We hire out riveting cells to vehicle body shops and need a floor-standing six-axis industrial arm carrying an electric self-piercing riveting gun.
Units move from site to site, work two shifts, and are run hard by crews who don't own them.

1. Volume: 300 a year.
2. Rated payload at the tool flange: 210 kg, gun included. The flange follows ISO 9409-1 with six M10 on a 125 mm circle, so that customers' other tools fit.
3. With the gun upright, it sets rivets 3.0 m from the arm's upright turning axis, and turns at least 320 degrees about that axis.
4. No axis is slower than 80 degrees per second.
5. The gun presses with 80 kN. It grips the sheets with at least 2.5 kN before the rivet touches them.
6. It reaches 340 mm in from a sheet's edge and opens at least 110 mm. To enter door openings, it is at most 1.5 m tall along the punch line.
7. The press stroke, out and back, takes at most 3 s.
8. Solid rivets, 7.1 mm at the head, 6.3 mm at the tail and 5.3 mm long, come singly from our rivet cabinet through a 10 mm hose, blown by air at 6 bar. Nobody loads by hand.
9. Our floor plates have eight M20 anchors, at (±262, ±212) and (±212, ±262) mm from the turning axis.
10. Our control cabinets stand apart and supply 400 V to the arm's drives and 380 V to the gun's.
11. Arm and gun together weigh at most 1,600 kg.
12. If power fails, the arm holds its pose. If the control overruns, the three large axes stop mechanically. After transport unplugged, the arm still knows its position.
13. No grease leaks in any pose. A site fitter changes the die with hand tools.

**Design reasoning**

**What three metres do to the shoulder**

The gun decides the arm. I allow it 180 kg of the 210, with its centre about 0.45 m ahead of the flange. The geometry is 312 mm from the turning axis (J1) to the shoulder (J2), 1,075 mm of lower arm, a forearm of 1,120 mm set 225 mm above the elbow (J3), and 235 mm from wrist centre to flange.

To set a rivet at 3.0 m with the forearm stretched, the lower arm leans about 37 degrees forward. With estimated masses, J2 then sees 9.81 × (140 × 0.33 + 270 × 0.75 + 80 × 1.77 + 180 × 2.46) = 8.2 kN m. The elbow sees, at worst, 9.81 × (180 × 1.82 + 80 × 1.14 + 270 × 0.1) = 4.4 kN m.

One size of drive can serve both joints if J2 gets help: a 30 N m servo on a 221:1 cycloidal reducer gives 30 × 221 × 0.75 = 5.0 kN m, and the reducer is rated at 4.9.

**A spring that helps where the load grows**

A counterweight for J2 would need about 360 kg on a 1 m lever, which breaks the mass limit. A doubled drive puts more weight and heat on the turret. I use a spring balancer: a can swinging on the turret pulls a rod pinned to the lower arm 230 mm from J2.

With the arm upright, the pull passes within 3 mm of J2 and does next to nothing. At 37 degrees forward it is 18.8 kN on a 189 mm lever, or 3.6 kN m, which leaves J2 4.6 kN m. At the forward end, 76 degrees, it is 27 kN on 228 mm.

Three nested springs give 55 N/mm together. They see up to an estimated 940 MPa, so they are tempered 54SiCr6, shot-peened and preset, which bears 1,060 MPa at rest.

**Wrist motors back at the elbow**

Three 15 kg motors at the wrist would add 45 × 9.81 × 1.14 = 0.5 kN m to the elbow and use up its reserve. They sit at the elbow, above J3, and drive three concentric shafts through the forearm. The outer shaft turns the J4 reducer. The middle one turns J5 through a bevel pair. The inner one turns J6 through mitre gears and a spur train in the fork's far cheek.

The 12 N m motors give 12 × 171 × 0.75 = 1.54 kN m at J4 and 1.57 at J5. The gun asks 180 × 9.81 × 0.685 = 1.21 kN m. J6 is rated at 800 N m. The gun's centre lies only about 0.1 m off its axis, which asks 180 × 9.81 × 0.1 = 0.18 kN m.

J1 turns against inertia alone. Stretched out, that is about 3,000 kg m², so the 7,800 N m peak gives 2.6 rad/s². Its reducer is hollow, so the cables rise through the middle.

**Turning a full circle and still stopping**

A fixed stop on J1 costs part of the circle. Here a land under the turret pushes a loose 32 mm slug to the end of a slot in the base, which stops J1 at 183 degrees each way. J2 and J3 have cast dogs that meet three degrees past the working range. J2 meets a buffered pin. The servos of all six axes have spring-applied brakes, and a battery box on the base keeps the encoder counts.

**80 kN inside a C that must stay light**

The frame is 55 mm tempered 42CrMo4 plate, flame cut and milled. Pockets 17.5 mm deep on both faces take out 0.177 m² × 35 mm, about 48 kg. Without them the gun would weigh nearly 230 kg and exceed the payload. Bending and pull give roughly 95 MPa in the back of the C. The throat's corners see more; their notch stress must still be worked out and set against this steel's fatigue strength.

The actuator's pull acts 116 mm in front of the frame, so two of the three M16 screws sit low, where the joint wants to open. Two 16 mm dowels take the shear.

**A folded drive for door openings**

A motor in line with the screw would make the gun at least 1.66 m tall. Hung beside the ram and joined by a toothed belt, it keeps the gun at 1.31 m. The 5 kW servo, a 3:1 gearbox and a 6 mm roller screw give 16 × 3 × 2π / 0.006 × 0.84 = 42 kN continuous, and 84 kN at the motor's 32 N m peak. At 6,000 rpm the ram moves at 200 mm/s.

Four M12 studs, each drawn to 40 kN, hold the aluminium stack shut against 80 kN. A force sensor sits behind the thrust bearings. The head block seats on the barrel with 0.3 mm to spare over the sensor, so the studs don't load it.

**Grip first, then rivet**

One spring that reaches 2.8 kN over the nose's 70 mm travel would need some 28 coils of 8 mm wire. That is over 220 mm when shut, and the ram has 156 mm of room. I set two in series. A light one takes the first 64 mm at 50 to 105 N. A heavy one, preloaded to 2.8 kN, takes the last 6 mm. It engages with the punch 6 mm above the sheet, and the rivet is 5.3 mm long, so the grip comes 0.7 mm before contact.

Each rivet is blown down a hollow bar beside the actuator. With the ram home, a track on the nose stands under the bar. It is 7.4 mm wide and 5.8 high, so the rivet stays upright. A sprung ball holds it in the nose.

**Iron where it is hollow, plate where it is flat**

Eight large bodies, from base to wrist fork, are ductile iron, sand cast hollow. At 300 a year patterns pay, and the closed shapes are stiff: the lower arm's 13 mm walls see under 20 MPa from the weight they hold. Most cast pads have 1.5 degrees of draft, and seats are machined only where something bears. The spur gears are case-hardened 16MnCr5. Their flanks stay unground, so they run louder. Whether hardening leaves them true enough to last is open: a life sum must show it, or they must be ground. Cable brackets are laser cut. Reducers, servos, bearings, bevel gears and the roller screw are bought.

**Cables**

The harness climbs the J1 pipe, arches over J2 and follows the lower arm to the elbow. From a clamp on the forearm, one conduit takes the gun's lines and the rivet hose. Two loops behind the wrist hold the slack for J4 to J6, without a retractor to maintain.

**Assembly and service**

The build goes up from the base: J1 reducer, turret, J2, lower arm, balancer, elbow, main servos, forearm, wrist servos, wrist, gun. The balancer is closed in a press, and a jack screw through its rear brings the rod to its pin. The J5 and J6 reducers have a centre hole for an anvil, so pressing on their gears doesn't load their bearings.

Both belt pulleys slide on keyed shafts with set screws, and a jack screw tensions the belt. The die comes out after one M8 and one set screw.

**Against the brief**

The model that follows lacks the five changes called for below, and all five hold up its release.

- 300 a year: processes suit it; not costed.
- Two shifts and site moves: missed by the cables in the J1 pipe and the needle bearing in the fork, both treated below. The rest is not shown: the life of the reducers and spur gears, the fatigue of the balancer's springs and the C-frame, and the loads of lifting and transport must be worked out.
- 210 kg: missed in part. The 180 kg gun asks 4.6 kN m of J2's rated 4.9, too close to call on estimated masses; the parts must be weighed. A full 210 kg at the gun's distance asks about 5.3 kN m of J2, against 4.9 rated, and brings J3 to its limit. J4, at 1.41 of its 1.54 kN m, has less than a tenth in hand. At full stretch such a tool must keep its centre within about 0.2 m of the flange. To lift that limit with a tenth in hand, J2's balancer must take 0.9 kN m more, with springs and lever worked out anew for every lean. It doesn't help J3, so weighed masses must show whether that needs a stronger drive.
- Flange: met, six M10 on a 125 mm circle.
- Reach: met, 3.39 m. Turn: met, 360 degrees.
- Speed: met; the slowest axis is set to 90 degrees/s, and its motor allows 108.
- Press force: 84 kN by calculation, a thin margin; to be tested, as is the life of the screw and thrust bearings. Grip: 2.8 kN by calculation, only 0.7 mm before contact; to be tested.
- Throat, opening, height: met, 376 mm, 130 mm, 1.31 m.
- Stroke time: 2 s plus ramps; to be tested.
- Rivet feed: to be tested.
- Anchors: met, eight 24 mm holes at (±262, ±212) and (±212, ±262) mm. Supplies: not shown; the servos' rated voltages must be checked against 400 V and 380 V.
- Mass: met, 1,420 kg estimated.
- Position memory: met by the battery box, which stays on the base when the arm is unplugged. Brakes act on all six axes and stops limit J1 to J3; holding the full load, and stopping it at full speed, are to be tested. Mechanical stop of an overrun: missed. Stretched out at 105 degrees/s, its motor's 4,000 rpm through 228:1, J1 brings ½ × 3,000 × 1.84² = 5.1 kJ to a bare slug. Even at the 450 kN or so that would shear it, that takes 11 mm of give, and rubber small enough for the slot can't absorb so much. A longer slot with a steel crush tube at each end must do it; the stops of J2 and J3 need the same sum.
- Grease: the rooms are closed by O-rings, lip seals and, at the fork cover, flange sealant; to be tested. The balancer's greased pins and the gun's ram have no seals in the model: missed there, and lip seals must be added.
- Die by hand tools: met. The punch is a bench job, because the nose, its cap and the springs come out before it. The heavy spring is preloaded by 16 mm. A cap with 10 mm of thread would let go 3 mm too soon and be thrown off with some 0.5 kN, so the thread is 23 mm long, and 10 mm of it still hold when the spring is slack.

Three weak spots remain. Cables in the J1 pipe flex more tightly than their makers advise, so they miss what two shifts ask of them. Some carry 400 V, so longer free runs or suppler cables must bring the bend within that advice. The needle bearing in the fork's far cheek sees an estimated 17.5 kN at J4's peak, against a static rating of about 18. It helps to carry the gun, and a drawn cup needs three times its load, here 53 kN. It misses that, so a stronger bearing must replace it and the cheek must make room. And the gun would meet the forearm before J5 reaches its 125 degrees, so the controller limits J5 while the gun is on.

design.py (build123d, millimetres) builds the pieces and their assembly, and ends with product, the parts list, where each made piece names the folder of its shop programs. Part 1 of 6:

FILE: design.py
"""Six-axis 210 kg industrial arm with an electric C-frame riveting gun."""
import functools
import math
from types import SimpleNamespace as Sizes

from build123d import *


def ring(pcd, count, start=0.0, centre=(0, 0)):
    """Evenly spaced places on a pitch circle."""
    return [polar(pcd / 2, start + k * 360 / count, centre) for k in range(count)]


def polar(radius, angle, centre=(0, 0)):
    return centre[0] + radius * math.cos(math.radians(angle)), centre[1] + radius * math.sin(math.radians(angle))


def oblong(u0, u1, v0, v1, corner=0):
    return [(u0, v0, corner), (u1, v0, corner), (u1, v1, corner), (u0, v1, corner)]


def square(side, corner=0, centre=(0, 0)):
    return oblong(centre[0] - side / 2, centre[0] + side / 2, centre[1] - side / 2, centre[1] + side / 2, corner)


def swung(corners, angle, centre=(0, 0)):
    """Corners turned about the origin, and then moved to a centre."""
    return [(*polar(math.hypot(u, v), math.degrees(math.atan2(v, u)) + angle, centre), r) for u, v, r in corners]


def shifted(places, by):
    return [(u + by[0], v + by[1]) for u, v in places]


def sector(radii, angles, centre, corner):
    """Four corners between two radii and two angles."""
    return [(*polar(radii[r], angles[a], centre), corner) for r, a in ((0, 0), (1, 0), (1, 1), (0, 1))]


def octagon(flats, corner=0):
    return [(*p, corner) for p in ring(flats / math.cos(math.pi / 8), 8, 22.5)]


# Places across an axis are (y, z) for x, (x, z) for y and (x, y) for z; a third number rounds that corner.
O = (0, 0)

# ---- Axes
J2 = (-312, 670)
LOWER_ARM = 1075
ELBOW_OFFSET = 225
FOREARM = 1120
FLANGE = 235
LEAN = 60
PITCH = 8
J3 = (0, -ELBOW_OFFSET)  # seen from the forearm's axis
J2_RANGE = (-60, 76)
J3_RANGE = (-80, 180)
STROKE = 200
OPENING = 130

# ---- Fits and fasteners
# Cap screws are of class 12.9 and go in with thread locker, which also seals those that open into a grease room.
SLIP, PILOT_PLAY, PRESS, HUB_FIT, BEARING_FIT, LEAD_IN = 0.04, 0.1, 0.03, 0.02, 0.01, 0.5
DOWEL_FLOAT = 0.5  # a dowel that only sets the angle stands in a slot, which leaves it this much each way along its radius
END_FLOAT = 2  # behind a floating bearing, for its shaft's tolerance and growth
EDGE_BREAK = 0.3  # on cut edges that a hand meets
THREAD_PITCH = {3: 0.5, 4: 0.7, 5: 0.8, 6: 1, 8: 1.25, 10: 1.5, 12: 1.75, 16: 2, 20: 2.5, 33: 2}
TAP_DRILL = {3: 2.5, 4: 3.3, 5: 4.2, 6: 5, 8: 6.8, 10: 8.5, 12: 10.2, 16: 14, 20: 17.5, 33: 31}
CLEAR = {3: 3.4, 4: 4.5, 5: 5.5, 6: 6.6, 8: 9, 10: 11, 12: 13.5, 16: 17.5, 20: 24}
HEAD = {3: 5.5, 4: 7, 5: 8.5, 6: 10, 8: 13, 10: 16, 12: 18, 16: 24}
HEX_KEY = {3: 2.5, 4: 3, 5: 4, 6: 5, 8: 6, 10: 8, 12: 10, 16: 14}
TUBE_KEY = Sizes(w=6, h=4, long=12, sunk=2.5)  # DIN 6885, low form
LONG_KEY = Sizes(w=6, h=4, long=20, sunk=2.5)  # DIN 6885, low form
SHAFT_KEY = Sizes(w=5, h=5, long=12, sunk=3)  # DIN 6885
PULLEY_KEY = Sizes(w=6, h=6, long=28, sunk=3.5)  # DIN 6885
GROOVES = {3: (4.2, 2.3), 2: (2.8, 1.5), 1.5: (2.1, 1.1)}  # width and depth for an O-ring's cord: squeezed by a quarter
O_RINGS = {"J1 case": (365, 3), "J1 carrier": (300, 3), "hub": (100, 3), "main case": (274, 3), "forearm": (190, 3), "ring case": (188, 2),
           "J5 carrier": (135, 1.5), "wrist cover": (180, 2), "J6 case": (116, 3)}  # inside diameter and cord
SEALING_RING = (12.2, 18, 1.5)  # DIN 7603 A, under each grease plug
SPOT_FACE = (19, 4)
SKIM = 2  # is cut off a casting's skin where a screw's head or a flange bears
KEEPER = (5.3, 15, 1.2)  # ISO 7093 washer that overlaps a bearing's outer ring
END_WASHER = (8.5, 30, 5)
SHIM = 1  # a pack behind each bevel gear, peeled to set its mesh
SHIMS = {"small": (15.1, 22), "wide": (15.1, 28), "large": (30.1, 42)}
GREASE_PLUG = 8  # thread and length of the wrist's flush plugs
DRAFT = 1.5

# ---- Servo motors: flange on z = 0, shaft up, sockets toward +x
MAIN_MOTOR = Sizes(side=174, flange=20, long=205, pilot=114.3, pcd=200, screw=12, shaft=35, shoulder=8, tip=70, key=10, rotor=98,
                   lid=11, cap=84, socket=28, socket_z=-178, seal=(125, 3), centre=10, seam=56)
WRIST_MOTOR = Sizes(side=130, flange=14, long=150, pilot=110, pcd=145, screw=8, shaft=22, shoulder=20, tip=75, key=6, rotor=70,
                    lid=8, cap=76, socket=20, socket_z=-125, seal=(116, 3), centre=8, seam=46)
CAP_HIGH, SOCKET_HIGH, ENCODER_SOCKET = 30, 18, 14
CAP_SCREWS = ring(168, 4, 22.5)
POWER_PLUG = Sizes(thread=28, d=32, high=55, reach=55)
SMALL_PLUG = Sizes(thread=20, d=23, high=26, reach=48)
ANGLED_SOCKET = Sizes(thread=20, d=23, high=26, reach=20)  # swivels on a wrist servo, and takes a straight plug
ENCODER_PLUG = 42

# ---- Base and J1
BASE = Sizes(d=460, top=290, cup=436, room=410, ceiling=180, seat=205, hole=92, panel=300, flat=-234)
FOOT = Sizes(side=600, corner=70, thick=35)
FLOOR_BOLTS = [(a * u, b * v) for u, v in ((262, 212), (212, 262)) for a in (1, -1) for b in (1, -1)]  # eight M20
EARTH_SCREW, EARTH_WASHER = (-272, 0), (8.4, 15, 0.8)  # takes the earth lead from the cabinet
PANEL = Sizes(half=182, low=42, high=188, rim=20, thick=4)
PANEL_SCREWS = [(y, z) for y in (-170, 0, 170) for z in (52, 178)]
PANEL_SOCKETS = [((8, 115), 90), ((-62, 115), 90), ((88, 83), 0), ((88, 147), 0)]  # place and turn, with room for the hoods' levers
PANEL_FITTINGS = [(146, 92), (146, 138)]
BATTERY_BOX = ((-138, 115), 90)
ZERO_PLATE = Sizes(half=25, low=172, high=289, thick=2)
ZERO_SCREWS = [(-13, 184), (13, 184)]
PIPE = Sizes(d=100, bore=90, top=398, flange=134, thick=8)
PIPE_SCREWS = ring(118, 4, 45)
J1_REDUCER = Sizes(case=430, spigot=360, carrier=330, hollow=138, face=305, top=300, sun=314, sun_flange=190, ratio=36)
J1_CARRIER_BOLTS = ring(260, 12)
J1_CASE_BOLTS = [polar(198, a) for a in (0, 45, 60, 75, 90, 105, 120, 135, 150, 232, 308, 322, 336)]
# The flanks of all spur gears stay as hobbed and case-hardened, where a gear shop would grind them
J1_GEARS = Sizes(module=2.5, pinion=18, wheel=114, wide=24)
CENTRE_GEAR_SCREWS = ring(168, 6, 30)
J1_BEARING = Sizes(bore=120, d=150, wide=16, at=341)  # 6824
J1_SEAL = Sizes(bore=100, d=125, wide=12, at=360)
J1_MOTOR = (0, -J1_GEARS.module * (J1_GEARS.pinion + J1_GEARS.wheel) / 2)
J1_MOTOR_FACE = 450
J1_DRAIN = Sizes(at=polar(130, 105), d=6, z=192.5, face=236)  # spent grease leaves through the carrier and the base's deck
# J1's hard stop: a land under the turret carries a loose slug to the end of its slot in the base, 183 degrees each way
J1_STOP = Sizes(d=32, y=246, travel=44, low=266, high=310, track=(229, 267), roof=312, land=30)
J1_STOP_BOSS = [(200, 215), (278, 245, 10), (278, BASE.top, 3), (200, BASE.top)]
INPUT_GEAR = Sizes(sleeve=54, sleeve_end=80, neck=36, teeth=110, end=138, seat=127, relief=43, run_out=(58, 64))

# ---- Turret
TURRET = Sizes(d=552, low=295, deck=362, boss=385, room=302, ceiling=342)
CHEEK = [(-94, 340, 0), (-94, 810, 200), (-114, 890, 80), (-165, 940, 30), (-400, 815, 150), (-490, 700, 150), (-490, 600, 120), (-462, 502, 25),
         (-333, 464, 20), (-312, 372, 30), (-262, 340, 0)]
CHEEK_Y = (-15, 40)
CHEEK_BOSS = [(-142, 345, 14), (-142, 840, 169), (-482, 840, 169), (-482, 520, 130), (-322, 470, 30), (-296, 345, 14)]
CHEEK_BOSS_Y = -48
CHEEK_STOP = [(-240, 835, 10), (-185, 805, 10), (-154, 863, 10), (-218, 893, 10)]
CHEEK_STEP = Sizes(at=(-213, 835), turn=-30, face=-47, pitch=30)
CHEEK_PLUG_PAD = oblong(-356, -281, 750, 796, 8)
CHEEK_STRUT = swung(oblong(0, 92, -7, 7, 6), -51, (-263, 520))
J2_STOP = Sizes(r=212, angle=58, d=50, deep=50, tip=158, buffer=64, buffer_long=36)  # a buffered pin behind the cheek
CHEEK_RIB = [(-200, 680, 5), (-198, 570, 5), (-164, 638, 12)]
BUTTRESS = [(-312, 462), (-170, 440), (-112, 352), (-240, 318), (-308, 376)]
CHEEK_POCKETS = [([(-228, 366, 10), (-162, 366, 10), (-162, 560, 6), (-222, 505, 10), (-290, 488, 8), (-284, 422, 10), (-228, 422, 8)], -26),
                 (oblong(-238, -174, 332, 384, 10), -86)]  # cored from behind
EAR_WALL = [(-125, 340, 0), (266, 340, 0), (266, 440, 40), (392, 660, 49), (200, 712, 60), (-125, 712, 30)]
FAR_EAR = [(60, 340, 0), (266, 340, 0), (266, 440, 40), (392, 660, 49), (262, 695, 45)]
SHELF = [(-40, 180, 14), (40, 476, 30), (270, 476, 20), (270, 40, 14)]
TRANSPORT_LUG = oblong(-320, -190, 95, 175, 16)
STOP_BLOCK = Sizes(x=145, z=342, long=90, high=36, thick=20, face=-256)  # for a cell's own, narrower limits of J1
STOP_BOLTS = [(-26, 0), (0, 0), (26, 0)]
STOP_DOG = [(0, 372, 0), (19, 354, 6), (38, 369, 6), (40, 432, 6), (0, 432, 0)]
DOG_FACE, DOG_Y, DOG_BOLTS = 270, 80, (388, 416)
ZERO_MARK_HOLES = [(-13, 306), (13, 306)]
J1_PLUG = Sizes(at=(0, 399), face=-238)

# ---- J2 and J3: one size of motor and reducer
MOTOR_FACE, REDUCER_FACE, ARM_FACE = -70, 45, 170
MAIN_REDUCER = Sizes(flange=330, thick=40, spigot=270, spigot_long=20, body=276, carrier=230, ratio=221)
CASE_PCD, CASE_BOLTS, CARRIER_PCD, CARRIER_BOLTS = 300, 20, 185, 12
J2_PLUGS, J3_PLUGS = [polar(112, a, J2) for a in (104, 83, -72)], [polar(112, a, J3) for a in (10, -72)]  # grease in and out
J2_PLUG_FACE, J3_PLUG_FACE = CHEEK_BOSS_Y + 2, -3  # spot faces

# ---- Lower arm: x from J2 to J3. Rows are x, far face, lower edge, upper edge.
ARM_ROWS = [(0, 332, -160, 164), (120, 332, -136, 185), (240, 330, -94, 192), (360, 326, -68, 190), (480, 321, -65, 187), (600, 316, -68, 186),
            (720, 311, -74, 183), (840, 306, -95, 179), (960, 303, -136, 171), (LOWER_ARM, 302, -154, 156)]
ARM = Sizes(near=173, parting=245, wall=13, edge=26, hub_face=165, floor=198, opening=230)
ARM_HUBS = [Sizes(x=0, r=178, back=345), Sizes(x=LOWER_ARM, r=168, back=315)]
ARM_CORE_HOLES, ARM_CORE_HOLE = [(285, 65), (740, 57)], 46
ARM_STOP = [(800, 8, 10), (798, -45, 10), (846, -66, 14), (892, -60, 10), (875, 0, 10)]
# Cast dogs meet the stops of J2 and J3 three degrees past each end of the range
J2_DOGS = Sizes(angles=(46, -126), d=48, tip=128)
J3_DOGS = Sizes(angles=[(136, 150), (185, 199)], radii=(172, 208), tip=140)
J3_DOG_HOLES = [polar(194, a, (LOWER_ARM, 0)) for a in (188, 196)]
ARM_CLAMPS, ARM_CLAMP_FACE = [(430, 58), (700, 58)], 334
HUB_COVER = Sizes(d=274, pcd=254, screws=6, thick=3)

# ---- Balancer: x along the can from its trunnions
TRUNNION, BALANCER_Y = (315, 625), 265
ROD_PIN = (-15, -230)  # on the lower arm
CAN = Sizes(d=294, bore=260, front=-285, rear=188, wall=15, boss=160, hole=100)
CAN_LUG = Sizes(x=(38, 72), z=(-132, -80), face=128)
EAR = Sizes(gap=4, thick=43)  # the ends of the pins centre the can between the cast faces
LUG = Sizes(gap=30, thick=30, r=50)
PIVOT = Sizes(d=45, flange=96, spot_face=99, thick=10, bush=52, bush_long=22, eye=50, cross_hole=4)
PIVOT_SCREWS = ring(70, 4, 45)
END_PLATE = Sizes(thick=20, spigot=8)
END_BOLTS = ring(278, 12, 15)
CAN_COVER = Sizes(d=150, thick=14)
CAN_COVER_SCREWS = ring(126, 4, 45)
GUIDE_BUSH = Sizes(d=70, flange=110, thick=10, long=95)
GUIDE_SCREWS = ring(91, 4, 45)
ROD = Sizes(d=50, thread=33, start=41, eye=75, plate=526, end=583, nut=33)  # from the pin
SPRING_PLATE = Sizes(d=248, hub=100, seat=15, nut_seat=22, back=35, recess=76)
# Ends closed and ground, shot-peened, each in a groove at both ends; the middle one is wound left-handed.
# Together 55 N/mm: 15 kN with the arm upright (428 long), 27 kN with it fully forward (209 long), which leaves J2 about 4600 N m to hold
BALANCER_WIRE = "tempered 54SiCr6, 1900 MPa"  # preset, it bears 1060 MPa in shear and sees 940 at most
OUTER_SPRING = Sizes(d=248, wire=21, coils=6.75, free=700, grade=BALANCER_WIRE)
MIDDLE_SPRING = Sizes(d=195, wire=17, coils=9, free=700, grade=BALANCER_WIRE)
INNER_SPRING = Sizes(d=151, wire=14, coils=11.5, free=700, grade=BALANCER_WIRE)
SPRING_PLAY = 0.75
SPRING_GROOVES = [(s.d / 2 - s.wire - SPRING_PLAY, s.d / 2 + SPRING_PLAY) for s in (OUTER_SPRING, MIDDLE_SPRING, INNER_SPRING)]

# ---- Elbow and forearm: x rearward along the forearm's axis, from above J3
ELBOW = Sizes(front=-240, wall=-150, rear=-132, room=180, lobe=62, side=146, disc=338, disc_face=-5)
GEARBOX = oblong(-136, 138, -120, 136, 66)
MOTOR_PLATE = [(-147, -127, 10), (-14, -127, 20), (-14, 3, 12), (138, 3, 10), (138, 138, 10), (10, 158, 20), (-127, 158, 10), (-147, 10, 30)]
ELBOW_WEB = [(-226, -100, 0), (-226, -164, 14), (-170, -180, 14), (-170, -280, 14), (-208, -312, 14), (-170, -352, 20), (-100, -352, 20), (-100, -170, 20), (-156, -100, 0)]
NECK_WEB = [(-170, -170, 0), (-60, -170, 0), (30, -62, 10), (-150, -12, 0)]  # ties the gear case to the disc of J3
NECK_RIB = oblong(-170, -80, -176, -138, 10)  # ties the neck to the pad of the J3 motor
J3_STOP = Sizes(radii=(174, 212), angles=(112, 143), root=(-150, -28, 10), y=(112, 153))  # a lug behind the gear case
PLATE_EDGE_HOLES = [(-139, (-144, 100)), (-148, (-144, -57))]  # face and place
ELBOW_MARK = Sizes(at=(12, J3[1] - 177), face=-9, pitch=30)
WRIST_MOTORS = {"J4": (-60, 80), "J5": (-80, -60), "J6": polar(100, 45)}
WRIST_GEARS = Sizes(module=2, pinion=25, wheel=75, wide=15, hub=36, long=56)
GEAR_PLANES = {"J4": -191, "J5": -173, "J6": -154}  # rear faces of the centre gears
ELBOW_PADS = [(-219, 24), (-160, 24)]
ELBOW_PAD_HOLES = [(x, z + dz) for x, z in ELBOW_PADS for dz in (-30, 30)]
ELBOW_PLUGS = [(-191, 88), (-191, -68)]
FAR_PAD_SCREWS = [(x, z) for x in (-200, -168) for z in (5, 55)]
TOP_LUG = Sizes(face=-40, screws=[(-228, 150), (-210, 150)])
FOREARM_BOLTS = ring(236, 8, 18.5)
FOREARM_KEEPERS = ring(91, 3, 90)
FOREARM_FRONT = 291 - FOREARM
FOREARM_FLANGE = Sizes(d=270, thick=20, seat=214, spigot=8, pilot=ELBOW.room - 2 * PILOT_PLAY)
FOREARM_SKIN = [(101, -262, 4), (97, -280, 60), (78, -335, 120), (76, -745, 50), (97, -784, 8), (114, -794, 5)]
FOREARM_ROOM = [(36, -262, 0), (80, -262, 8), (67, -335, 100), (65, -748, 50), (86, -790, 0), (86, FOREARM_FRONT, 0)]
GUARD = Sizes(front=-627, rear=-400, r=94, thick=2, centre=-16, leg=60)
GUARD_SCREWS = [(-600, 0), (-427, 0)]

# ---- Wrist: x rearward from the wrist centre. Its ball bearings are sealed
RING_REDUCER = Sizes(d=226, spigot=186, carrier=170, carrier_pcd=150)  # J4 and J5
RING_BOLTS, RING_CARRIER_BOLTS = ring(206, 12, 15), ring(RING_REDUCER.carrier_pcd, 12, 15)
J4_REDUCER = Sizes(face=291, ring=261, output=250, rear=320, sleeve=70, collar=76, ratio=57)
J5_REDUCER = Sizes(face=-112, ring=-126, output=-70, ratio=29)
J6_REDUCER = Sizes(face=-167, front=-205, output=-215, d=176, spigot=110, carrier=134, ratio=37)
# Both reducers are ordered with a centre hole, through which an anvil backs the input shaft while its gear is pressed on
ANVIL_HOLES = {"J5": 36, "J6": 20}
SEALING_CAP = Sizes(d=22, wide=7, wall=2, oversize=0.2)  # shuts the hole of J6; that of J5 lies in the grease under the wrist cover
J5_CASE_BOLTS, J6_CASE_BOLTS, J6_CARRIER_BOLTS = ring(206, 15), ring(158, 8, 22.5), ring(104, 12, 15)
J5_CARRIER_BOLTS = ring(RING_REDUCER.carrier_pcd, 18, 10)
J4_DOWEL = [polar(75, 0)]  # sets the wrist square to J4's zero
J4_PORT, BEVEL_PORT, BEVEL_PORT_FACE = (276, 0), (64, 0), -50  # grease goes in below, and comes out on top and at the wrist cover
J4_SHAFT = Sizes(d=60, bore=38, seat=55, shoulder=-245, front=295, front_seat=30, end_play=1)  # its 6911 locates it, and it floats in the reducer's input
J5_SHAFT = Sizes(d=36, bore=20, journal=35, race_end=36, seat=34, pinion=30, front=43, pinion_back=72, bearing=73, needles=48)
J6_SHAFT = Sizes(d=15, seat=14, tail=12, shoulder=17.5)
BEARINGS = {"6001": (12, 28, 8), "6302": (15, 42, 13), "6207": (35, 72, 17), "6911": (55, 80, 13),
            "6824": (J1_BEARING.bore, J1_BEARING.d, J1_BEARING.wide), "7405": (25, 80, 63)}
NEEDLES = {"HK1512": (15, 21, 12), "HK3016": (30, 37, 16), "HK3512": (35, 42, 12), "AXK1528": (15, 28, 4)}
J5_BEVELS = Sizes(module=3, pinion=20, wheel=40, face=18, wheel_front=29, wheel_key=40, wheel_back=50)
MITRE = Sizes(module=2.5, teeth=20, face=11, front=19, back=38)
NECK = [(93, 254, 0), (92, 222, 20), (88, 203, 3), (63, 203, 2), (61, 180, 60), (56, 100, 0), (56, 40, 0)]
WRIST_FLANGE = Sizes(rim=254, back=205, seat=132)
HEAD_BARREL = Sizes(d=172, room=128, wall=39, far=68, spot_face=72, relief=36)
FORK = Sizes(ring=-74, cheek=71, floor=82, far=105, cover=18, counter=-130, idler=-65, gears=87, stud=12, stud_long=8, lip=35, near=-106, needles=69.5)
FORK_KEEPERS, BODY_KEEPERS = [polar(26.5, a, (FORK.counter, 0)) for a in (45, -45)], ring(53, 2, 90)
FORK_PORTS = [(-124, 18), (-124, -48)]  # the first takes grease to the mitre gears; the second is a blind fixing
FORK_PASSAGE, FORK_OUTLET = (FORK.counter, -27), (-28, 30)
FORK_BLOCK = [(J6_REDUCER.face, -94, 0), (-146, -94, 10), (-84, -6, 0), (-84, 6, 0), (-146, 94, 10), (J6_REDUCER.face, 94, 0)]
FORK_CHEEK = [(J6_REDUCER.face, -76, 0), (88, -94, 84), (88, 94, 84), (J6_REDUCER.face, 76, 0)]
FORK_COVER = [(J6_REDUCER.face + 1, -66, 4), (62, -62, 60), (62, 62, 60), (J6_REDUCER.face + 1, 66, 4)]
FORK_POCKET = [(-160, -24, 23), (FORK.idler, -49, 46), (31, -24, 23), (31, 24, 23), (FORK.idler, 49, 46), (-160, 24, 23)]
FORK_COVER_SCREWS = [(-128, 52), (-128, -52), (-15, 51), (-15, -51), (47, 0)]
FORK_DOWELS, FORK_DOWEL = [(-152, -48), (22, 42)], 8
FORK_GEARS = Sizes(module=2.5, end=20, idler=32, wide=16)
WRIST_COVER = Sizes(rim=12, high=38, dome=192, room=178, wall=10)
WRIST_COVER_SCREWS = ring(206, 5, 36)
WRIST_MARK_HOLES = [polar(104, a) for a in (-8, 8)]
TOOL_FLANGE = Sizes(d=160, pilot=80, dowel=10, slot_deep=11)  # ISO 9409-1-125-6-M10
TOOL_BOLTS, TOOL_DOWEL = ring(125, 6, 30), [polar(62.5, 0)]

# ---- Gun: x rearward from the tool flange, z up the ram
RAM, GUN_MOTOR = (-680, 0), (-560, 0)
FRAME = Sizes(thick=55, land=52, pocket=17.5, back=-18, heel=-2, front=-564, jaw=-275, top=268)
FRAME_OUTLINE = [(FRAME.front, 58, LEAD_IN), (FRAME.front, 236, 0), (-525, 278, 60), (-410, 277, 200), (-360, FRAME.top, 200), (FRAME.heel, FRAME.top, 125), (FRAME.heel, 92, LEAD_IN),
                 (FRAME.back, 86, 6), (FRAME.back, -112, 0), (-44, -315, 150), (-71, -364, LEAD_IN), (-86, -363, 6), (-96, -402, 0), (-160, -455, 140), (-400, -510, 120),
                 (-660, -404, 100, 2), (-691, -382, 10), (-696, FRAME.jaw, LEAD_IN), (-636, FRAME.jaw, 0), (-295, -234, 85), (-304, 4, 36)]
FRAME_POCKET = [(-431, 244, 45), (-428, 68, 25), (-262, 42, 65), (-262, -255, 95), (-420, -298, 55), (-412, -482, 28), (-85, -415, 115), (-70, -135, 12),
                (-84, -118, 12), (-76, 76, 12), (-38, 96, 12), (-40, 236, 80), (-152, 236, 12), (-168, 210, 12), (-362, 212, 12), (-372, 244, 12)]
GUN_BRACKET = Sizes(side=73, cheek=42, nose=-56, low=-110, high=66)
BRACKET_BOLTS = [(-39, z) for z in (-92, -66, 22, 48)]
BRACKET_DOWELS, BRACKET_DOWEL = [(-39, z) for z in (-42, -2)], 10  # from the far side
LIFTER = Sizes(front=-353, rear=-171, low=226, block=(-326, -198), top=298, cheek=42)
LIFTER_BOLTS = [(x, 246) for x in (-320, -296, -228, -204)]
FRAME_LANDS = [oblong(GUN_BRACKET.nose - 5, 20, GUN_BRACKET.low - 5, GUN_BRACKET.high + 5, 12),  # milled to size for the brackets' slots
               oblong(LIFTER.front - 2, LIFTER.rear + 2, LIFTER.low - 2, LIFTER.top, 12)]
EYE_BOLTS = [(-308, 0), (-216, 0)]
GAUGE_COVER = Sizes(at=(-262, -262), angle=52, long=62, wide=18, thick=3, pitch=48)
SEAT = Sizes(front=-733, rear=-591, half=55, low=58, high=222, bore=64)
SEAT_BOLTS = [(y, z) for y in (-41, 41) for z in (74, 140, 206)]
PLATE_BOLTS, SEAT_DOWELS, SEAT_DOWEL = [(0, z) for z in (78, 110, 202)], [(0, 141), (0, 170)], 16
BARREL = Sizes(side=104, low=266, high=625, bore=68, track=19.3, track_to=45)
BARREL_GROOVES, HEAD_GROOVE = (-24, 0, 24), Sizes(wide=5, deep=3)
TIE_BOLTS = [(x, y) for x in (-39, 39) for y in (-39, 39)]
TIE_STUD = Sizes(low=200, long=555)  # four, each drawn to 40 kN, keep the stack shut under the ram's 80 kN
TIE_WASHER, TIE_NUT = (13, 24, 3), Sizes(flats=18, high=10.8)
BELT_CASE = Sizes(low=725, floor=739, high=797, front=-61, rear=182, half=62, wall=9, lid=5, take_up=1.5)  # the gearbox slides so far each way to tension the belt
LID_SCREWS = [(x, y) for x in (-20, 70, 160) for y in (-57.5, 57.5)]
PULLEY = Sizes(teeth=30, d=75, wide=38, bore=22, low=757, screw=20)  # 8M; each slides onto its shaft, and a set screw bears on its key
GUN_GEARBOX = Sizes(side=98, flange=10, body=65, neck=95, long=143, pilot=80, ratio=3)
GEARBOX_SCREWS = ring(115, 4, 45)
NUT_PLATE = Sizes(side=100, thick=10, hole=40)  # a jack screw draws it, and the gearbox with it, until the belt is taut
JACK_SCREW = (0, BELT_CASE.floor + NUT_PLATE.thick / 2)
GUN_SERVO = Sizes(side=100, long=290, sockets=(-204, -270))
GUN_SERVO_PLATES = [oblong(-12, 12, -126, -74, 1), oblong(-12, 12, -238, -222, 1)]
RAM_TUBE = Sizes(d=60, low=95, top=520, spring_room=42, web=(298, 314), bore=34, thread=45, rollers=476)
RAM_BUSH = Sizes(d=70, long=75)
ROLLER_SCREW = Sizes(d=30, lead=6, low=318, nut=64, nut_long=85)
FINE_PITCH = 1.5
NOSE = Sizes(tip=-48, tube=16, neck=19, body=30, flange=122, rim=35.6, top=126, bore=7.3, window=11, finger=2, pocket=21, floor=40)
NOSE_CAP = Sizes(low=90, thread=121)  # long enough to hold until the heavy spring has let out its preload
NOSE_KEY = Sizes(z=116, dog=4, dog_long=3, long=16, tip=12.7)  # a dog-point screw in a keyway keeps the nose's window toward the feed bar
PUNCH = Sizes(d=7.1, root=100, set_in=20, shank=14, head=10, plate=6)
FINGER = Sizes(ball=3.5, centre=4.7, travel=0.8, face=3.75, long=15)  # its ball passes a rivet's 6.3 mm tail and stops the 7.1 mm head
# The light spring takes the nose's long travel, 50 to 105 N; the heavy one only its end, and clamps the sheets with 2.8 to 3.9 kN
PRESSURE_RING = Sizes(low=190, top=196)
HEAVY_SPRING = Sizes(d=41, wire=8, coils=6.5, free=102, grade="EN 10270-2 VDSiCr, 1750 MPa")  # shot-peened, as die springs are
LIGHT_SPRING = Sizes(d=20, wire=2, coils=32, free=210, grade="EN 10270-1 DH, 2000 MPa")  # shot-peened
DIE = Sizes(d=16, long=110, bore=6.5, relief=8, collar=25, collar_high=6)
DIE_HOLDER = Sizes(front=-16, rear=38, half=16, high=20, screw=(25, 0), set_screw=13)
# Air blows each rivet through its hose and down the hollow feed bar. With the ram at home, the track on the nose stands under the bar and takes it in.
FEED_BAR = Sizes(at=(23.5, -61), side=12, wall=2, corner=2.5, low=19.1, top=340)
FEED_HEAD = Sizes(front=14, rear=84, face=-71, low=336, top=348, screw=(38, 342))
FEED_FOOT, FEED_FOOT_SCREWS = oblong(14, 44, -70.5, -40, 3), [(23.5, -46), (38, -46)]
FEED_HOSE, HOSE_COUPLING = 10, Sizes(bore=7.5, high=18)
FEEDER = Sizes(half=16, low=-3, arm=6, step=-20, split=14)  # low, to clear the ram
FEED_TRACK = Sizes(wide=7.4, high=5.8, window=8.6, bend=-18, funnel=1.2)  # keeps a rivet of 7.1 x 5.3 upright
FEEDER_SCREWS = [(-13, -9), (-13, 9)]
LATCH = Sizes(thick=12, seat=26, screw=(0, 8), flat=6.5, tooth=(-14, -8), play=0.25)
LATCH_HORN = [(8.2, -28), (14, -27, 3), (33, -4, 20), (37, 22, 20), (37, 40, 2), (31, 40, 2), (31, 19, 3), (FEEDER.half, 19)]
AMPLIFIER = Sizes(z=680, half=40, high=34, deep=34, wall=7, floor=5, board=(56, 44), spacer=6)
BOARD_THICK, BOARD_SOCKETS = 1.6, [(-20, -3), (-3, -6)]
GLAND = Sizes(thread=16, bore=9, high=22)
AMPLIFIER_POSTS = [(x, y) for x in (-24, 24) for y in (-18, 18)]
AMPLIFIER_LID_SCREWS = [(x, y) for x in (-35.5, 35.5) for y in (-29.5, 29.5)]

# ---- Cable hardware
POST = Sizes(d=18, long=145)
SIDE_PLATE = [(93, 704, 3), (209, 707, 8), (316, 495, 8), (318, 407, 4), (163, 407, 4), (163, 502, 2), (193, 502, 3), (193, 540, 3), (151, 540, 3), (133, 580, 3), (93, 580, 3)]
SIDE_POSTS = [(177, 686), (275, 539), (186, 484)]
MAST = [(-82, 640, 4), (150, 640, 4), (150, 704, 4), (214, 704, 4), (214, 735, 4), (90, 735, 4), (20, 737, 4), (20, 775, 4), (84, 775, 3), (84, 832, 4), (-82, 832, 4)]
MAST_THICK, MAST_SCREWS = 6, [(-60, 660), (125, 660), (125, 690)]
COMB = Sizes(split=17, front=-2.5)
UPPER_COMB = Sizes(left=-92, right=84, low=777, high=830, lines=[(-70, 24), (-47, 15), (-31, 11), (-5, 17), (32, 18), (58, 18)], screws=(-19.5, 13, 75))
LOWER_COMB = Sizes(left=-24, right=88, low=694, high=735, lines=[(-5, 22), (32, 22), (58, 22)], screws=(13.5, 80))
FRONT_BRACKET = Sizes(x=-415, root=-225, low=362, high=446, reach=95, thick=6)
FRONT_BRACKET_SCREWS = [(-280, 404), (-245, 404)]
BIG_CLAMP = Sizes(bores=[(0, 46)], long=86, high=62, wide=30, pitch=66)  # DIN 3015
SMALL_CLAMP = Sizes(bores=[(-5, 12), (7.5, 6)], long=48, high=32, wide=24, pitch=33)  # DIN 3015
CONDUIT = Sizes(bore=26, d=32)
WRIST_CLAMP = Sizes(bores=[(0, CONDUIT.d)], long=57, high=42, wide=30, pitch=40)  # DIN 3015
JACKET = Sizes(gap=BIG_CLAMP.wide / 2, lead=(-0.9, -0.1, -0.36), way=[(-180, -14, 982), (-345, -45, 890), (-462, -78, 780), (-514, -82, 620), (-505, -62, 480)])
TIE_MOUNT = Sizes(side=19, high=6, foot=3, on_barrel=(15, 420))
FRAME_CLIP = Sizes(wide=20, band=2, reach=25, at=(-92, 252), turn=-50)  # DIN 3016; it anchors the gun's conduit
FOREARM_CLAMPS = [(BIG_CLAMP, 98, (-320, 0), -22), (WRIST_CLAMP, 86, (-510, 0), 90)]  # face, place and turn
ELBOW_PLATE = [(-271, -166, 4), (-98, -166, 4), (-98, -348, 4), (-175, -348, 0), (-271, -252, 0)]
ELBOW_POSTS = [(-112, -188), (-184, -312)]
ELBOW_SOCKETS = [(-204, -192), (-204, -250)]
ELBOW_FITTINGS = [(-138, -277), (-138, -316)]
PLATE_THICK, ELBOW_PLATE_THICK = 3, 4
SOCKET = Sizes(long=80, wide=43, body=60, high=24, pitch=70, cut=(52, 35), hood=42, gland=20)  # rectangular connector, size 6B
LONG_SOCKET = Sizes(long=113, wide=43, body=93, high=24, pitch=103, cut=(85, 35))  # size 16B
SOCKET_ROWS = 32  # four screws each: 70 x 32 on size 6B, 103 x 32 on 16B
PANEL_SOCKET_SIZES = [LONG_SOCKET, LONG_SOCKET, SOCKET, SOCKET, SOCKET]  # the last cut-out takes the battery box
ELBOW_BRACKET = Sizes(x=-240, reach=345, low=-13, high=73, thick=6, clamp=(325, 75), coupling=(255, 12))
TOP_BRACKET = [(-200, 140, 2), (-200, 160, 3), (-269, 176, 3), (-273, 198, 4), (-382, 198, 4), (-392, 100, 3), (-374, 100, 3), (-370, 176, 5), (-328, 176, 5),
               (-326, 114, 3), (-277, 114, 3), (-277, 140, 3)]

ARM_AT = Pos(J2[0], 0, J2[1]) * Rot(0, LEAN - 90, 0)
FORE_AT = Pos((ARM_AT * Pos(LOWER_ARM, 0, 0)).position) * Rot(0, PITCH, 0) * Pos(0, 0, ELBOW_OFFSET)
WRIST_AT = FORE_AT * Pos(-FOREARM, 0, 0)
GUN_AT = WRIST_AT * Pos(-FLANGE, 0, 0)
RAM_AT = GUN_AT * Pos(*RAM, 0)
NOSE_AT = RAM_AT * Rot(0, 0, 90)
PIN_AT = (ARM_AT * Pos(ROD_PIN[0], BALANCER_Y, ROD_PIN[1])).position
ROD_OUT = math.hypot(TRUNNION[0] - PIN_AT.X, TRUNNION[1] - PIN_AT.Z)
CAN_AT = Pos(TRUNNION[0], BALANCER_Y, TRUNNION[1]) * Rot(0, -math.degrees(math.asin((TRUNNION[1] - PIN_AT.Z) / ROD_OUT)), 0)
ROD_AT = CAN_AT * Pos(-ROD_OUT, 0, 0)
FLOOR_AT = Location()

# ---- Sizes that follow
WALL_FACE = BALANCER_Y - CAN.boss - EAR.gap - EAR.thick
FAR_EAR_FACE = 2 * BALANCER_Y - WALL_FACE
LUG_FACE = BALANCER_Y + LUG.gap + LUG.thick
TRUNNION_PIN = Sizes(long=EAR.thick - SKIM + EAR.gap + PIVOT.bush_long - 0.5, feed=EAR.thick - SKIM + EAR.gap + PIVOT.bush_long / 2)
EYE_PIN = Sizes(long=2 * (LUG.gap + LUG.thick) - SKIM, feed=LUG.gap + LUG.thick - SKIM)
SPRING_SEAT = CAN.front
BALANCER_SPRING_LENGTH = round(ROD.plate + SPRING_PLATE.seat - ROD_OUT - SPRING_SEAT, 2)
PUNCH_TOP = RAM_TUBE.web[0] - PUNCH.plate
HEAVY_SPRING_LENGTH, LIGHT_SPRING_LENGTH = PUNCH_TOP - PUNCH.head - PRESSURE_RING.top, PRESSURE_RING.low - NOSE.floor
NOSE_TRAVEL = STROKE - OPENING + 0.2  # then the punch holder lands in the nose, and both coin the sheets
NOSE_LANDING = PUNCH.root - NOSE_TRAVEL
RING_TRAVEL = round(NOSE.top + NOSE_TRAVEL - PRESSURE_RING.low, 1)
DIE_TOP = NOSE.tip - OPENING
PUNCH_TIP = DIE_TOP + STROKE
BELT_CENTRES = GUN_MOTOR[0] - RAM[0]
MITRE_SEAT = MITRE.back + SHIM / 2  # the gear lands on its shims, short of this shoulder
THRUST_TOP = BARREL.high + BEARINGS["7405"][2]
LOAD_CELL_HIGH = 22
SENSOR_PLAY = 0.3  # the head block seats on the barrel alone, so that the sensor feels the ram and not the tie studs
THRUST_SEAT = THRUST_TOP + LOAD_CELL_HIGH + SENSOR_PLAY - BARREL.high
ELBOW_PLATE_FACE = ELBOW.disc_face - POST.long
GAUGE_SCREWS = ring(GAUGE_COVER.pitch, 2, GAUGE_COVER.angle, GAUGE_COVER.at)

# ======== Features. Each is called inside a BuildPart; "way" is an axis with its sign, such as "-y".
CUT = Mode.SUBTRACT


def point(way, level, at=O):
    u, v = at[:2]
    return Vector({"x": (level, u, v), "y": (u, level, v), "z": (u, v, level)}[way[-1]])


def sign(way):
    return -1 if way[0] == "-" else 1


def on(way, level, at=O, spin=0):
    """The place whose z points that way."""
    return Plane(point(way, level, at), point(way, 0, (1, 0)), point(way, sign(way))).location * Rot(0, 0, spin)


def outline(corners):
    """A face through (point, radius) corners, each rounded by its radius."""
    edges, ends = [], []
    for k, (here, radius) in enumerate(corners):
        back, ahead = ((corners[(k + step) % len(corners)][0] - here).normalized() for step in (-1, 1))
        half = math.radians(back.get_angle(ahead)) / 2
        run = radius / math.tan(half) if radius else 0
        ends.append((here + back * run, here + (back + ahead).normalized() * (radius / math.sin(half) - radius) if radius else None, here + ahead * run))
    for (start, middle, end), following in zip(ends, ends[1:] + ends[:1]):
        if middle is not None:
            edges.append(Edge.make_three_point_arc(start, middle, end))
        if (following[0] - end).length > 1e-6:
            edges.append(Edge.make_line(end, following[0]))
    return Face(Wire(edges))


def sketch(way, level, corners):
    return outline([(point(way, level, c), c[2] if len(c) > 2 else 0) for c in corners])


def prism(way, corners, start, end, mode=Mode.ADD):
    """Extrudes an outline from one level to another."""
    return extrude(sketch(way, start, corners), abs(end - start), point(way, math.copysign(1, end - start)), mode=mode)


def pad(way, corners, start, end, edge, draft=DRAFT):
    """A cast pad: drafted toward its end, where its edge is rounded."""
    plane = Plane(on(way if end > start else "-" + way, start))
    flat = [(plane.to_local_coords(point(way, start, c)), c[2]) for c in corners]
    face = outline(flat if outline(flat).normal_at().Z > 0 else flat[::-1])
    solid = extrude(face, abs(end - start), taper=draft, mode=Mode.PRIVATE).solid()
    add(plane.location * (solid.fillet(edge, solid.edges().group_by(Axis.Z)[-1]) if edge else solid))


def turned(way, profile, at=O, mode=Mode.ADD):
    """Revolves a profile of (radius, level) corners about the axis through a place."""
    face = outline([(point(way, c[1], (at[0] + c[0], at[1])), c[2] if len(c) > 2 else 0) for c in profile])
    return revolve(face, Axis(point(way, 0, at), point(way, 1)), mode=mode)


def stepped(start, *steps, lead=LEAD_IN):
    """The profile of a shaft from its start through (diameter, end) steps, with a lead-in on each outer corner."""
    radii, profile = [0, *(d / 2 for d, _ in steps), 0], [(0, start)]
    for k, (_, end) in enumerate(steps):
        before, r, after, c = *radii[k:k + 3], math.copysign(lead, end - start)
        profile += [(r - lead, start), (r, start + c)] if lead and r - before > 1.5 * lead else [(r, start)]
        profile += [(r, end - c), (r - lead, end)] if lead and r - after > 1.5 * lead else [(r, end)]
        start = end
    return profile + [(0, start)]


def shaft(way, start, *steps, at=O, lead=LEAD_IN):
    return turned(way, stepped(start, *steps, lead=lead), at)


def hollow(way, start, *steps, at=O):
    return turned(way, stepped(start, *steps, lead=0), at, CUT)


def sink(way, level, places, profile):
    """Cuts a round hole of (radius, depth) corners at each place."""
    tool = turned("z", [(0, profile[0][1]), *profile], mode=Mode.PRIVATE).solid()
    add([on(way, level, at) * tool for at in places], mode=CUT)


def bore(way, level, d, depth, places=(O,), lead=LEAD_IN):
    """A flat-bottomed seat with a lead-in."""
    mouth = [(d / 2 + lead, 0), (d / 2, lead)] if lead else [(d / 2, 0)]
    sink(way, level, places, [*mouth, (d / 2, depth), (0, depth)])


def drill_point(d):
    return d / 2 * math.tan(math.radians(20))


def drill(way, level, places, d, depth):
    sink(way, level, places, [(d / 2, 0), (d / 2, depth), (0, depth + drill_point(d))])


def clear(way, level, places, m, depth, sunk=0):
    """Clearance holes for screws, with the heads sunk if asked."""
    seat = [(HEAD[m] / 2 + 1, 0), (HEAD[m] / 2 + 1, sunk)] if sunk else []
    sink(way, level, places, [*seat, (CLEAR[m] / 2, sunk), (CLEAR[m] / 2, depth), (0, depth)])


def tap(way, level, places, m, depth, drilled=None):
    """Tapped holes; the drill goes three pitches deeper, or as far as given."""
    r, drilled = TAP_DRILL[m] / 2, drilled or depth + 3 * THREAD_PITCH[m]
    sink(way, level, places, [(m / 2, 0), (m / 2, depth), (r, depth), (r, drilled), (0, drilled + drill_point(2 * r))])


def through(way, level, places, d, depth):
    """Plain holes, or threads that run right through."""
    bore(way, level, d, depth, places, lead=0)


def dowel_slot(d, at, pivot=O):
    """The outline of a slot for a dowel; it points to the pilot or the other dowel, which centres the piece."""
    r = (d + SLIP) / 2
    return swung(oblong(-r - DOWEL_FLOAT, r + DOWEL_FLOAT, -r, r, r), math.degrees(math.atan2(at[1] - pivot[1], at[0] - pivot[0])), at)


def blend(radius):
    """Fillets the root of the feature that was added last."""
    fillet(edges(Select.NEW), radius)


def boss(way, level, at, d, high, root=6):
    """A cast boss that rises out of a wall to its face at that level."""
    foot = level - sign(way) * high
    turned(way, [(0, level), (d / 2, level), (d / 2 + root, foot), (0, foot)], at)


def keyway(d, key, start, end):
    """A keyway toward +x in a bore along z."""
    prism("z", oblong(0, keyway_top(d, key), -key.w / 2, key.w / 2), start, end, CUT)


def keyway_top(d, key):
    return d / 2 + key.h - key.sunk + 0.3


def keyseat(d, key, middle):
    """A round-ended seat toward +x in a shaft along z."""
    prism("x", oblong(-key.w / 2, key.w / 2, middle - key.long / 2, middle + key.long / 2, key.w / 2), d / 2 - key.sunk, d, CUT)


def half_tooth(module, teeth, radius):
    """Half the angle of a 20 degree involute tooth at a radius, with its share of the backlash."""
    base = module * teeth / 2 * math.cos(math.radians(20))
    involute = lambda angle: math.tan(angle) - angle
    return math.degrees((math.pi / 2 - BACKLASH) / teeth + involute(math.radians(20)) - involute(math.acos(min(base / radius, 1))))


BACKLASH = 0.06  # of the module, off each tooth


def spur(module, teeth, start, end):
    """Cuts involute teeth along z into a blank, one tooth on +x."""
    pitch = module * teeth / 2
    root, tip = pitch - 1.25 * module, pitch + 1.3 * module
    foot = max(root, pitch * math.cos(math.radians(20)))
    flanks = [[point("z", start, polar(r, middle + side * half_tooth(module, teeth, r))) for r in (root, foot, (foot + tip) / 2, tip)]
              for middle, side in ((0, 1), (360 / teeth, -1))]
    edges = [Edge.make_three_point_arc(*f[1:]) for f in flanks] + [Edge.make_line(flanks[0][k], flanks[1][k]) for k in (0, 3)]
    edges += [Edge.make_line(*f[:2]) for f in flanks if foot > root]
    gap = extrude(Face(Wire(edges)), end - start, (0, 0, 1), mode=Mode.PRIVATE).solid()
    add([Rot(0, 0, k * 360 / teeth) * gap for k in range(teeth)], mode=CUT)


def tip_d(module, teeth):
    return module * (teeth + 2)


def bevel(module, teeth, mate, face, hub, back):
    """A straight bevel gear for square shafts, its cone's apex at the origin and one tooth on +x."""
    cone, slant = math.atan2(teeth, mate), module * math.hypot(teeth, mate) / 2
    inner, virtual = 1 - face / slant, teeth / math.cos(cone)
    heel = lambda rise, f=1: (f * (slant * math.sin(cone) + rise * math.cos(cone)), f * (slant * math.cos(cone) - rise * math.sin(cone)))
    toe, under = heel(-1.6 * module, inner), heel(-2.2 * module)
    turned("z", [(0, toe[1]), toe, heel(module, inner), heel(module), under, (hub / 2, under[1] + 3), (hub / 2, back), (0, back)])

    def flank(rise, side, f):
        radius = module * virtual / 2 + rise
        out, across = polar(radius, side * (180 / virtual - half_tooth(module, virtual, radius)))
        x, z = heel(out - module * virtual / 2, f)
        return Vector(x, f * across, z)

    def gap(f):
        left, right = ([flank(rise * module, side, f) for rise in (-1.25, 0, 1.25)] for side in (1, -1))
        return Wire([Edge.make_three_point_arc(*left), Edge.make_line(left[2], right[2]), Edge.make_three_point_arc(*right[::-1]), Edge.make_line(right[0], left[0])])

    tool = Solid.make_loft([gap(inner - 0.05), gap(1.05)], ruled=True)
    add([Rot(0, 0, (k + 0.5) * 360 / teeth) * tool for k in range(teeth)], mode=CUT)


def meshed(toward, wheel, pinion):
    """The turn that puts a pinion in mesh when it stands at that angle from a wheel."""
    return toward + 180 + (toward * wheel / 360 % 1 + 0.5) * 360 / pinion


def angle_section(way, corner, leg_u, leg_v, thick, start, end):
    """A strip bent square, with an inside radius of 1.5 thicknesses; the legs run from its outer corner."""
    (u, v), du, dv = corner, math.copysign(thick, leg_u), math.copysign(thick, leg_v)
    prism(way, [(u, v, 2.5 * thick), (u + leg_u, v), (u + leg_u, v + dv), (u + du, v + dv, 1.5 * thick), (u + du, v + leg_v), (u, v + leg_v)], start, end)


def bearing_seat(size, pressed=False):
    """Diameter and depth of a bearing's seat: H7 for an outer ring that stands to its load, tight for one that turns."""
    return BEARINGS[size][1] + (-2 if pressed else 1) * BEARING_FIT, BEARINGS[size][2]


def groove_sizes(seal):
    """Inner radius, outer radius and depth of an O-ring's groove in a face."""
    inner, (wide, deep) = seal[0] / 2 - 0.3, GROOVES[seal[1]]
    return inner, inner + wide, deep


def groove(way, level, seal, at=O):
    inner, outer, deep = groove_sizes(seal)
    turned(way, oblong(inner, outer, level, level + sign(way) * deep), at, CUT)


def motor_seat(way, level, at, motor):
    """Pilot, O-ring groove and tapped holes under a servo's flange."""
    bore(way, level, motor.pilot, 7, [at])
    groove(way, level, motor.seal, at)
    if motor is MAIN_MOTOR:
        tap(way, level, ring(motor.pcd, 4, 45, at), motor.screw, 26)
    else:
        tap(way, level, ring(motor.pcd, 4, 45, at), motor.screw, 13, 15.5)


# ======== Base and J1
J1_DRAIN_PLUG = (J1_DRAIN.at[0], J1_DRAIN.z)
J1_STOP_SLOT = oblong(-J1_STOP.travel - J1_STOP.d / 2, J1_STOP.travel + J1_STOP.d / 2, J1_STOP.y - J1_STOP.d / 2, J1_STOP.y + J1_STOP.d / 2, J1_STOP.d / 2)

def foot_outline():
    half, corner = FOOT.side / 2, FOOT.side / 2 - FOOT.corner
    return [(a * u, b * v, 20) for a, b, flip in ((1, 1, 1), (-1, 1, -1), (-1, -1, 1), (1, -1, -1)) for u, v in ((half - 6, corner), (corner, half))[::flip]]


@functools.cache
def base_skin():
    with BuildPart() as skin:
        pad("z", foot_outline(), 0, FOOT.thick - 2, 5)
        turned("z", [(0, 10), (BASE.d / 2 + 24, 10), (BASE.d / 2 + 24, FOOT.thick - 3), (BASE.d / 2 + 2.5, FOOT.thick, 16), (BASE.d / 2 - 2, BASE.top, 3), (0, BASE.top)])
        for at in FLOOR_BOLTS:
            boss("z", FOOT.thick, at, 42, 4, 2)
        boss("z", FOOT.thick, EARTH_SCREW, 22, 4, 2)
        prism("x", oblong(-PANEL.half, PANEL.half, 20, PANEL.high, 10), 100, BASE.panel)  # connector box
        prism("y", oblong(-30, 30, 70, BASE.top - 4, 4), BASE.flat, -215)
        prism("x", J1_STOP_BOSS, -78, 78)
        boss("y", J1_DRAIN.face, J1_DRAIN_PLUG, 26, 16, 3)
    return skin.part


@functools.cache
def base_room():
    with BuildPart() as room:
        turned("z", [(0, 0), (BASE.room / 2, 0), (BASE.room / 2 - 4, BASE.ceiling, 20), (BASE.hole / 2, BASE.ceiling, 12), (BASE.hole / 2, BASE.seat + 5),
                     (BASE.cup / 2, BASE.seat + 5, 2), (BASE.cup / 2 + 1.5, BASE.top), (0, BASE.top)])
        prism("x", oblong(PANEL.rim - PANEL.half, PANEL.half - PANEL.rim, PANEL.low + PANEL.rim, PANEL.high - PANEL.rim, 12), 60, BASE.panel)
        prism("x", oblong(PANEL.rim - PANEL.half, PANEL.half - PANEL.rim, FOOT.thick - 5, PANEL.high - PANEL.rim, 12), 60, BASE.panel - 24)
    return room.part


def make_base():
    with BuildPart() as base:
        add(base_skin())
        add(base_room(), mode=CUT)
        bore("-z", BASE.seat + 5, J1_REDUCER.carrier, 5)
        through("-z", BASE.seat, J1_CARRIER_BOLTS, 16, BASE.seat - BASE.ceiling)
        tap("-z", BASE.seat, PIPE_SCREWS, 6, 11)
        through("-z", FOOT.thick, FLOOR_BOLTS, CLEAR[20], FOOT.thick)
        tap("-z", FOOT.thick, [EARTH_SCREW], 8, 18)
        tap("-x", BASE.panel, PANEL_SCREWS, 6, 14)
        tap("+y", BASE.flat, ZERO_SCREWS, 4, 10)
        prism("z", J1_STOP_SLOT, J1_STOP.low, BASE.top, CUT)
        tap("-y", J1_DRAIN.face, [J1_DRAIN_PLUG], 12, 18, J1_DRAIN.face - J1_DRAIN.at[1] + J1_DRAIN.d)
        drill("-z", BASE.seat, [J1_DRAIN.at], J1_DRAIN.d, BASE.seat - J1_DRAIN.z)
    return base.part


def make_stop_slug():
    with BuildPart() as slug:
        shaft("z", J1_STOP.low, (J1_STOP.d - PILOT_PLAY, J1_STOP.high), lead=1)
    return slug.part


def socket_screws(size, turn=0, at=O):
    return [c[:2] for c in swung(oblong(-size.pitch / 2, size.pitch / 2, -SOCKET_ROWS / 2, SOCKET_ROWS / 2), turn, at)]


def socket_holes(way, level, at, thick, size=SOCKET, turn=0):
    """The cut-out and the four tapped holes of a rectangular connector."""
    u, v = size.cut
    prism(way, swung(oblong(-u / 2, u / 2, -v / 2, v / 2, 2), turn, at), level, level + sign(way) * thick, CUT)
    through(way, level, socket_screws(size, turn, at), 4, thick)


def connector_panel_as_cut():
    with BuildPart() as panel:
        prism("x", oblong(-PANEL.half, PANEL.half, PANEL.low, PANEL.high, 10), 0, PANEL.thick)
        clear("x", 0, PANEL_SCREWS, 6, PANEL.thick)
        through("x", 0, PANEL_FITTINGS, 20.5, PANEL.thick)
        for (at, turn), size in zip([*PANEL_SOCKETS, BATTERY_BOX], PANEL_SOCKET_SIZES):
            socket_holes("x", 0, at, PANEL.thick, size, turn)
    return panel.part


def make_connector_panel():
    with BuildPart() as panel:
        add(connector_panel_as_cut())
        chamfer([edge for side in faces().filter_by(Axis.X).sort_by(SortBy.AREA)[-2:] for edge in side.outer_wire().edges()], EDGE_BREAK)  # brushed
    return panel.part


def make_zero_plate():
    with BuildPart() as plate:
        prism("y", oblong(-ZERO_PLATE.half, ZERO_PLATE.half, ZERO_PLATE.low, ZERO_PLATE.high, 2), 0, -ZERO_PLATE.thick)
        clear("-y", 0, ZERO_SCREWS, 4, ZERO_PLATE.thick)
    return plate.part


def make_cable_pipe():
    with BuildPart() as pipe:
        shaft("z", 0, (PIPE.flange, PIPE.thick), (PIPE.d, PIPE.top - BASE.seat), lead=1)
        hollow("z", 0, (PIPE.bore, PIPE.top - BASE.seat))
        clear("z", 0, PIPE_SCREWS, 6, PIPE.thick)
        groove("z", 0, O_RINGS["hub"])
    return pipe.part


def make_j1_centre_gear():
    g, shoulder = J1_GEARS, J1_BEARING.at - J1_REDUCER.sun
    with BuildPart() as gear:
        shaft("z", 0, (tip_d(g.module, g.wheel), g.wide), (J1_BEARING.bore + 7, shoulder), (J1_BEARING.bore + BEARING_FIT, shoulder + J1_BEARING.wide - 1))
        hollow("z", 0, (J1_REDUCER.hollow, 5), (PIPE.d + 4, shoulder + J1_BEARING.wide))
        spur(g.module, g.wheel, 0, g.wide)
        clear("-z", g.wide, CENTRE_GEAR_SCREWS, 8, g.wide, sunk=9)
    return gear.part


MAIN_KEY = Sizes(w=MAIN_MOTOR.key, h=8, sunk=5)
WRIST_KEY = Sizes(w=WRIST_MOTOR.key, h=6, sunk=3.5)


def input_sleeve(head):
    """The keyed sleeve that is screwed to a main motor's shaft and ends in a gear."""
    s, m = INPUT_GEAR, MAIN_MOTOR
    shaft("z", m.shoulder, (s.sleeve, s.sleeve_end), (s.neck, s.teeth), (head, s.end))
    shaft("z", s.teeth, (head, s.teeth + 2), lead=0)
    bore("z", m.shoulder, m.shaft, m.tip + 2 - m.shoulder)
    clear("-z", s.end, [O], 10, s.end - m.tip, sunk=s.end - s.seat)
    keyway(m.shaft, MAIN_KEY, m.shoulder, s.run_out[0])
    hollow("z", s.run_out[0], (s.relief, s.run_out[1]))  # the slotting tool runs out into it


def make_j1_pinion():
    with BuildPart() as pinion:
        input_sleeve(tip_d(J1_GEARS.module, J1_GEARS.pinion))
        spur(J1_GEARS.module, J1_GEARS.pinion, INPUT_GEAR.teeth, INPUT_GEAR.end)
    return pinion.part
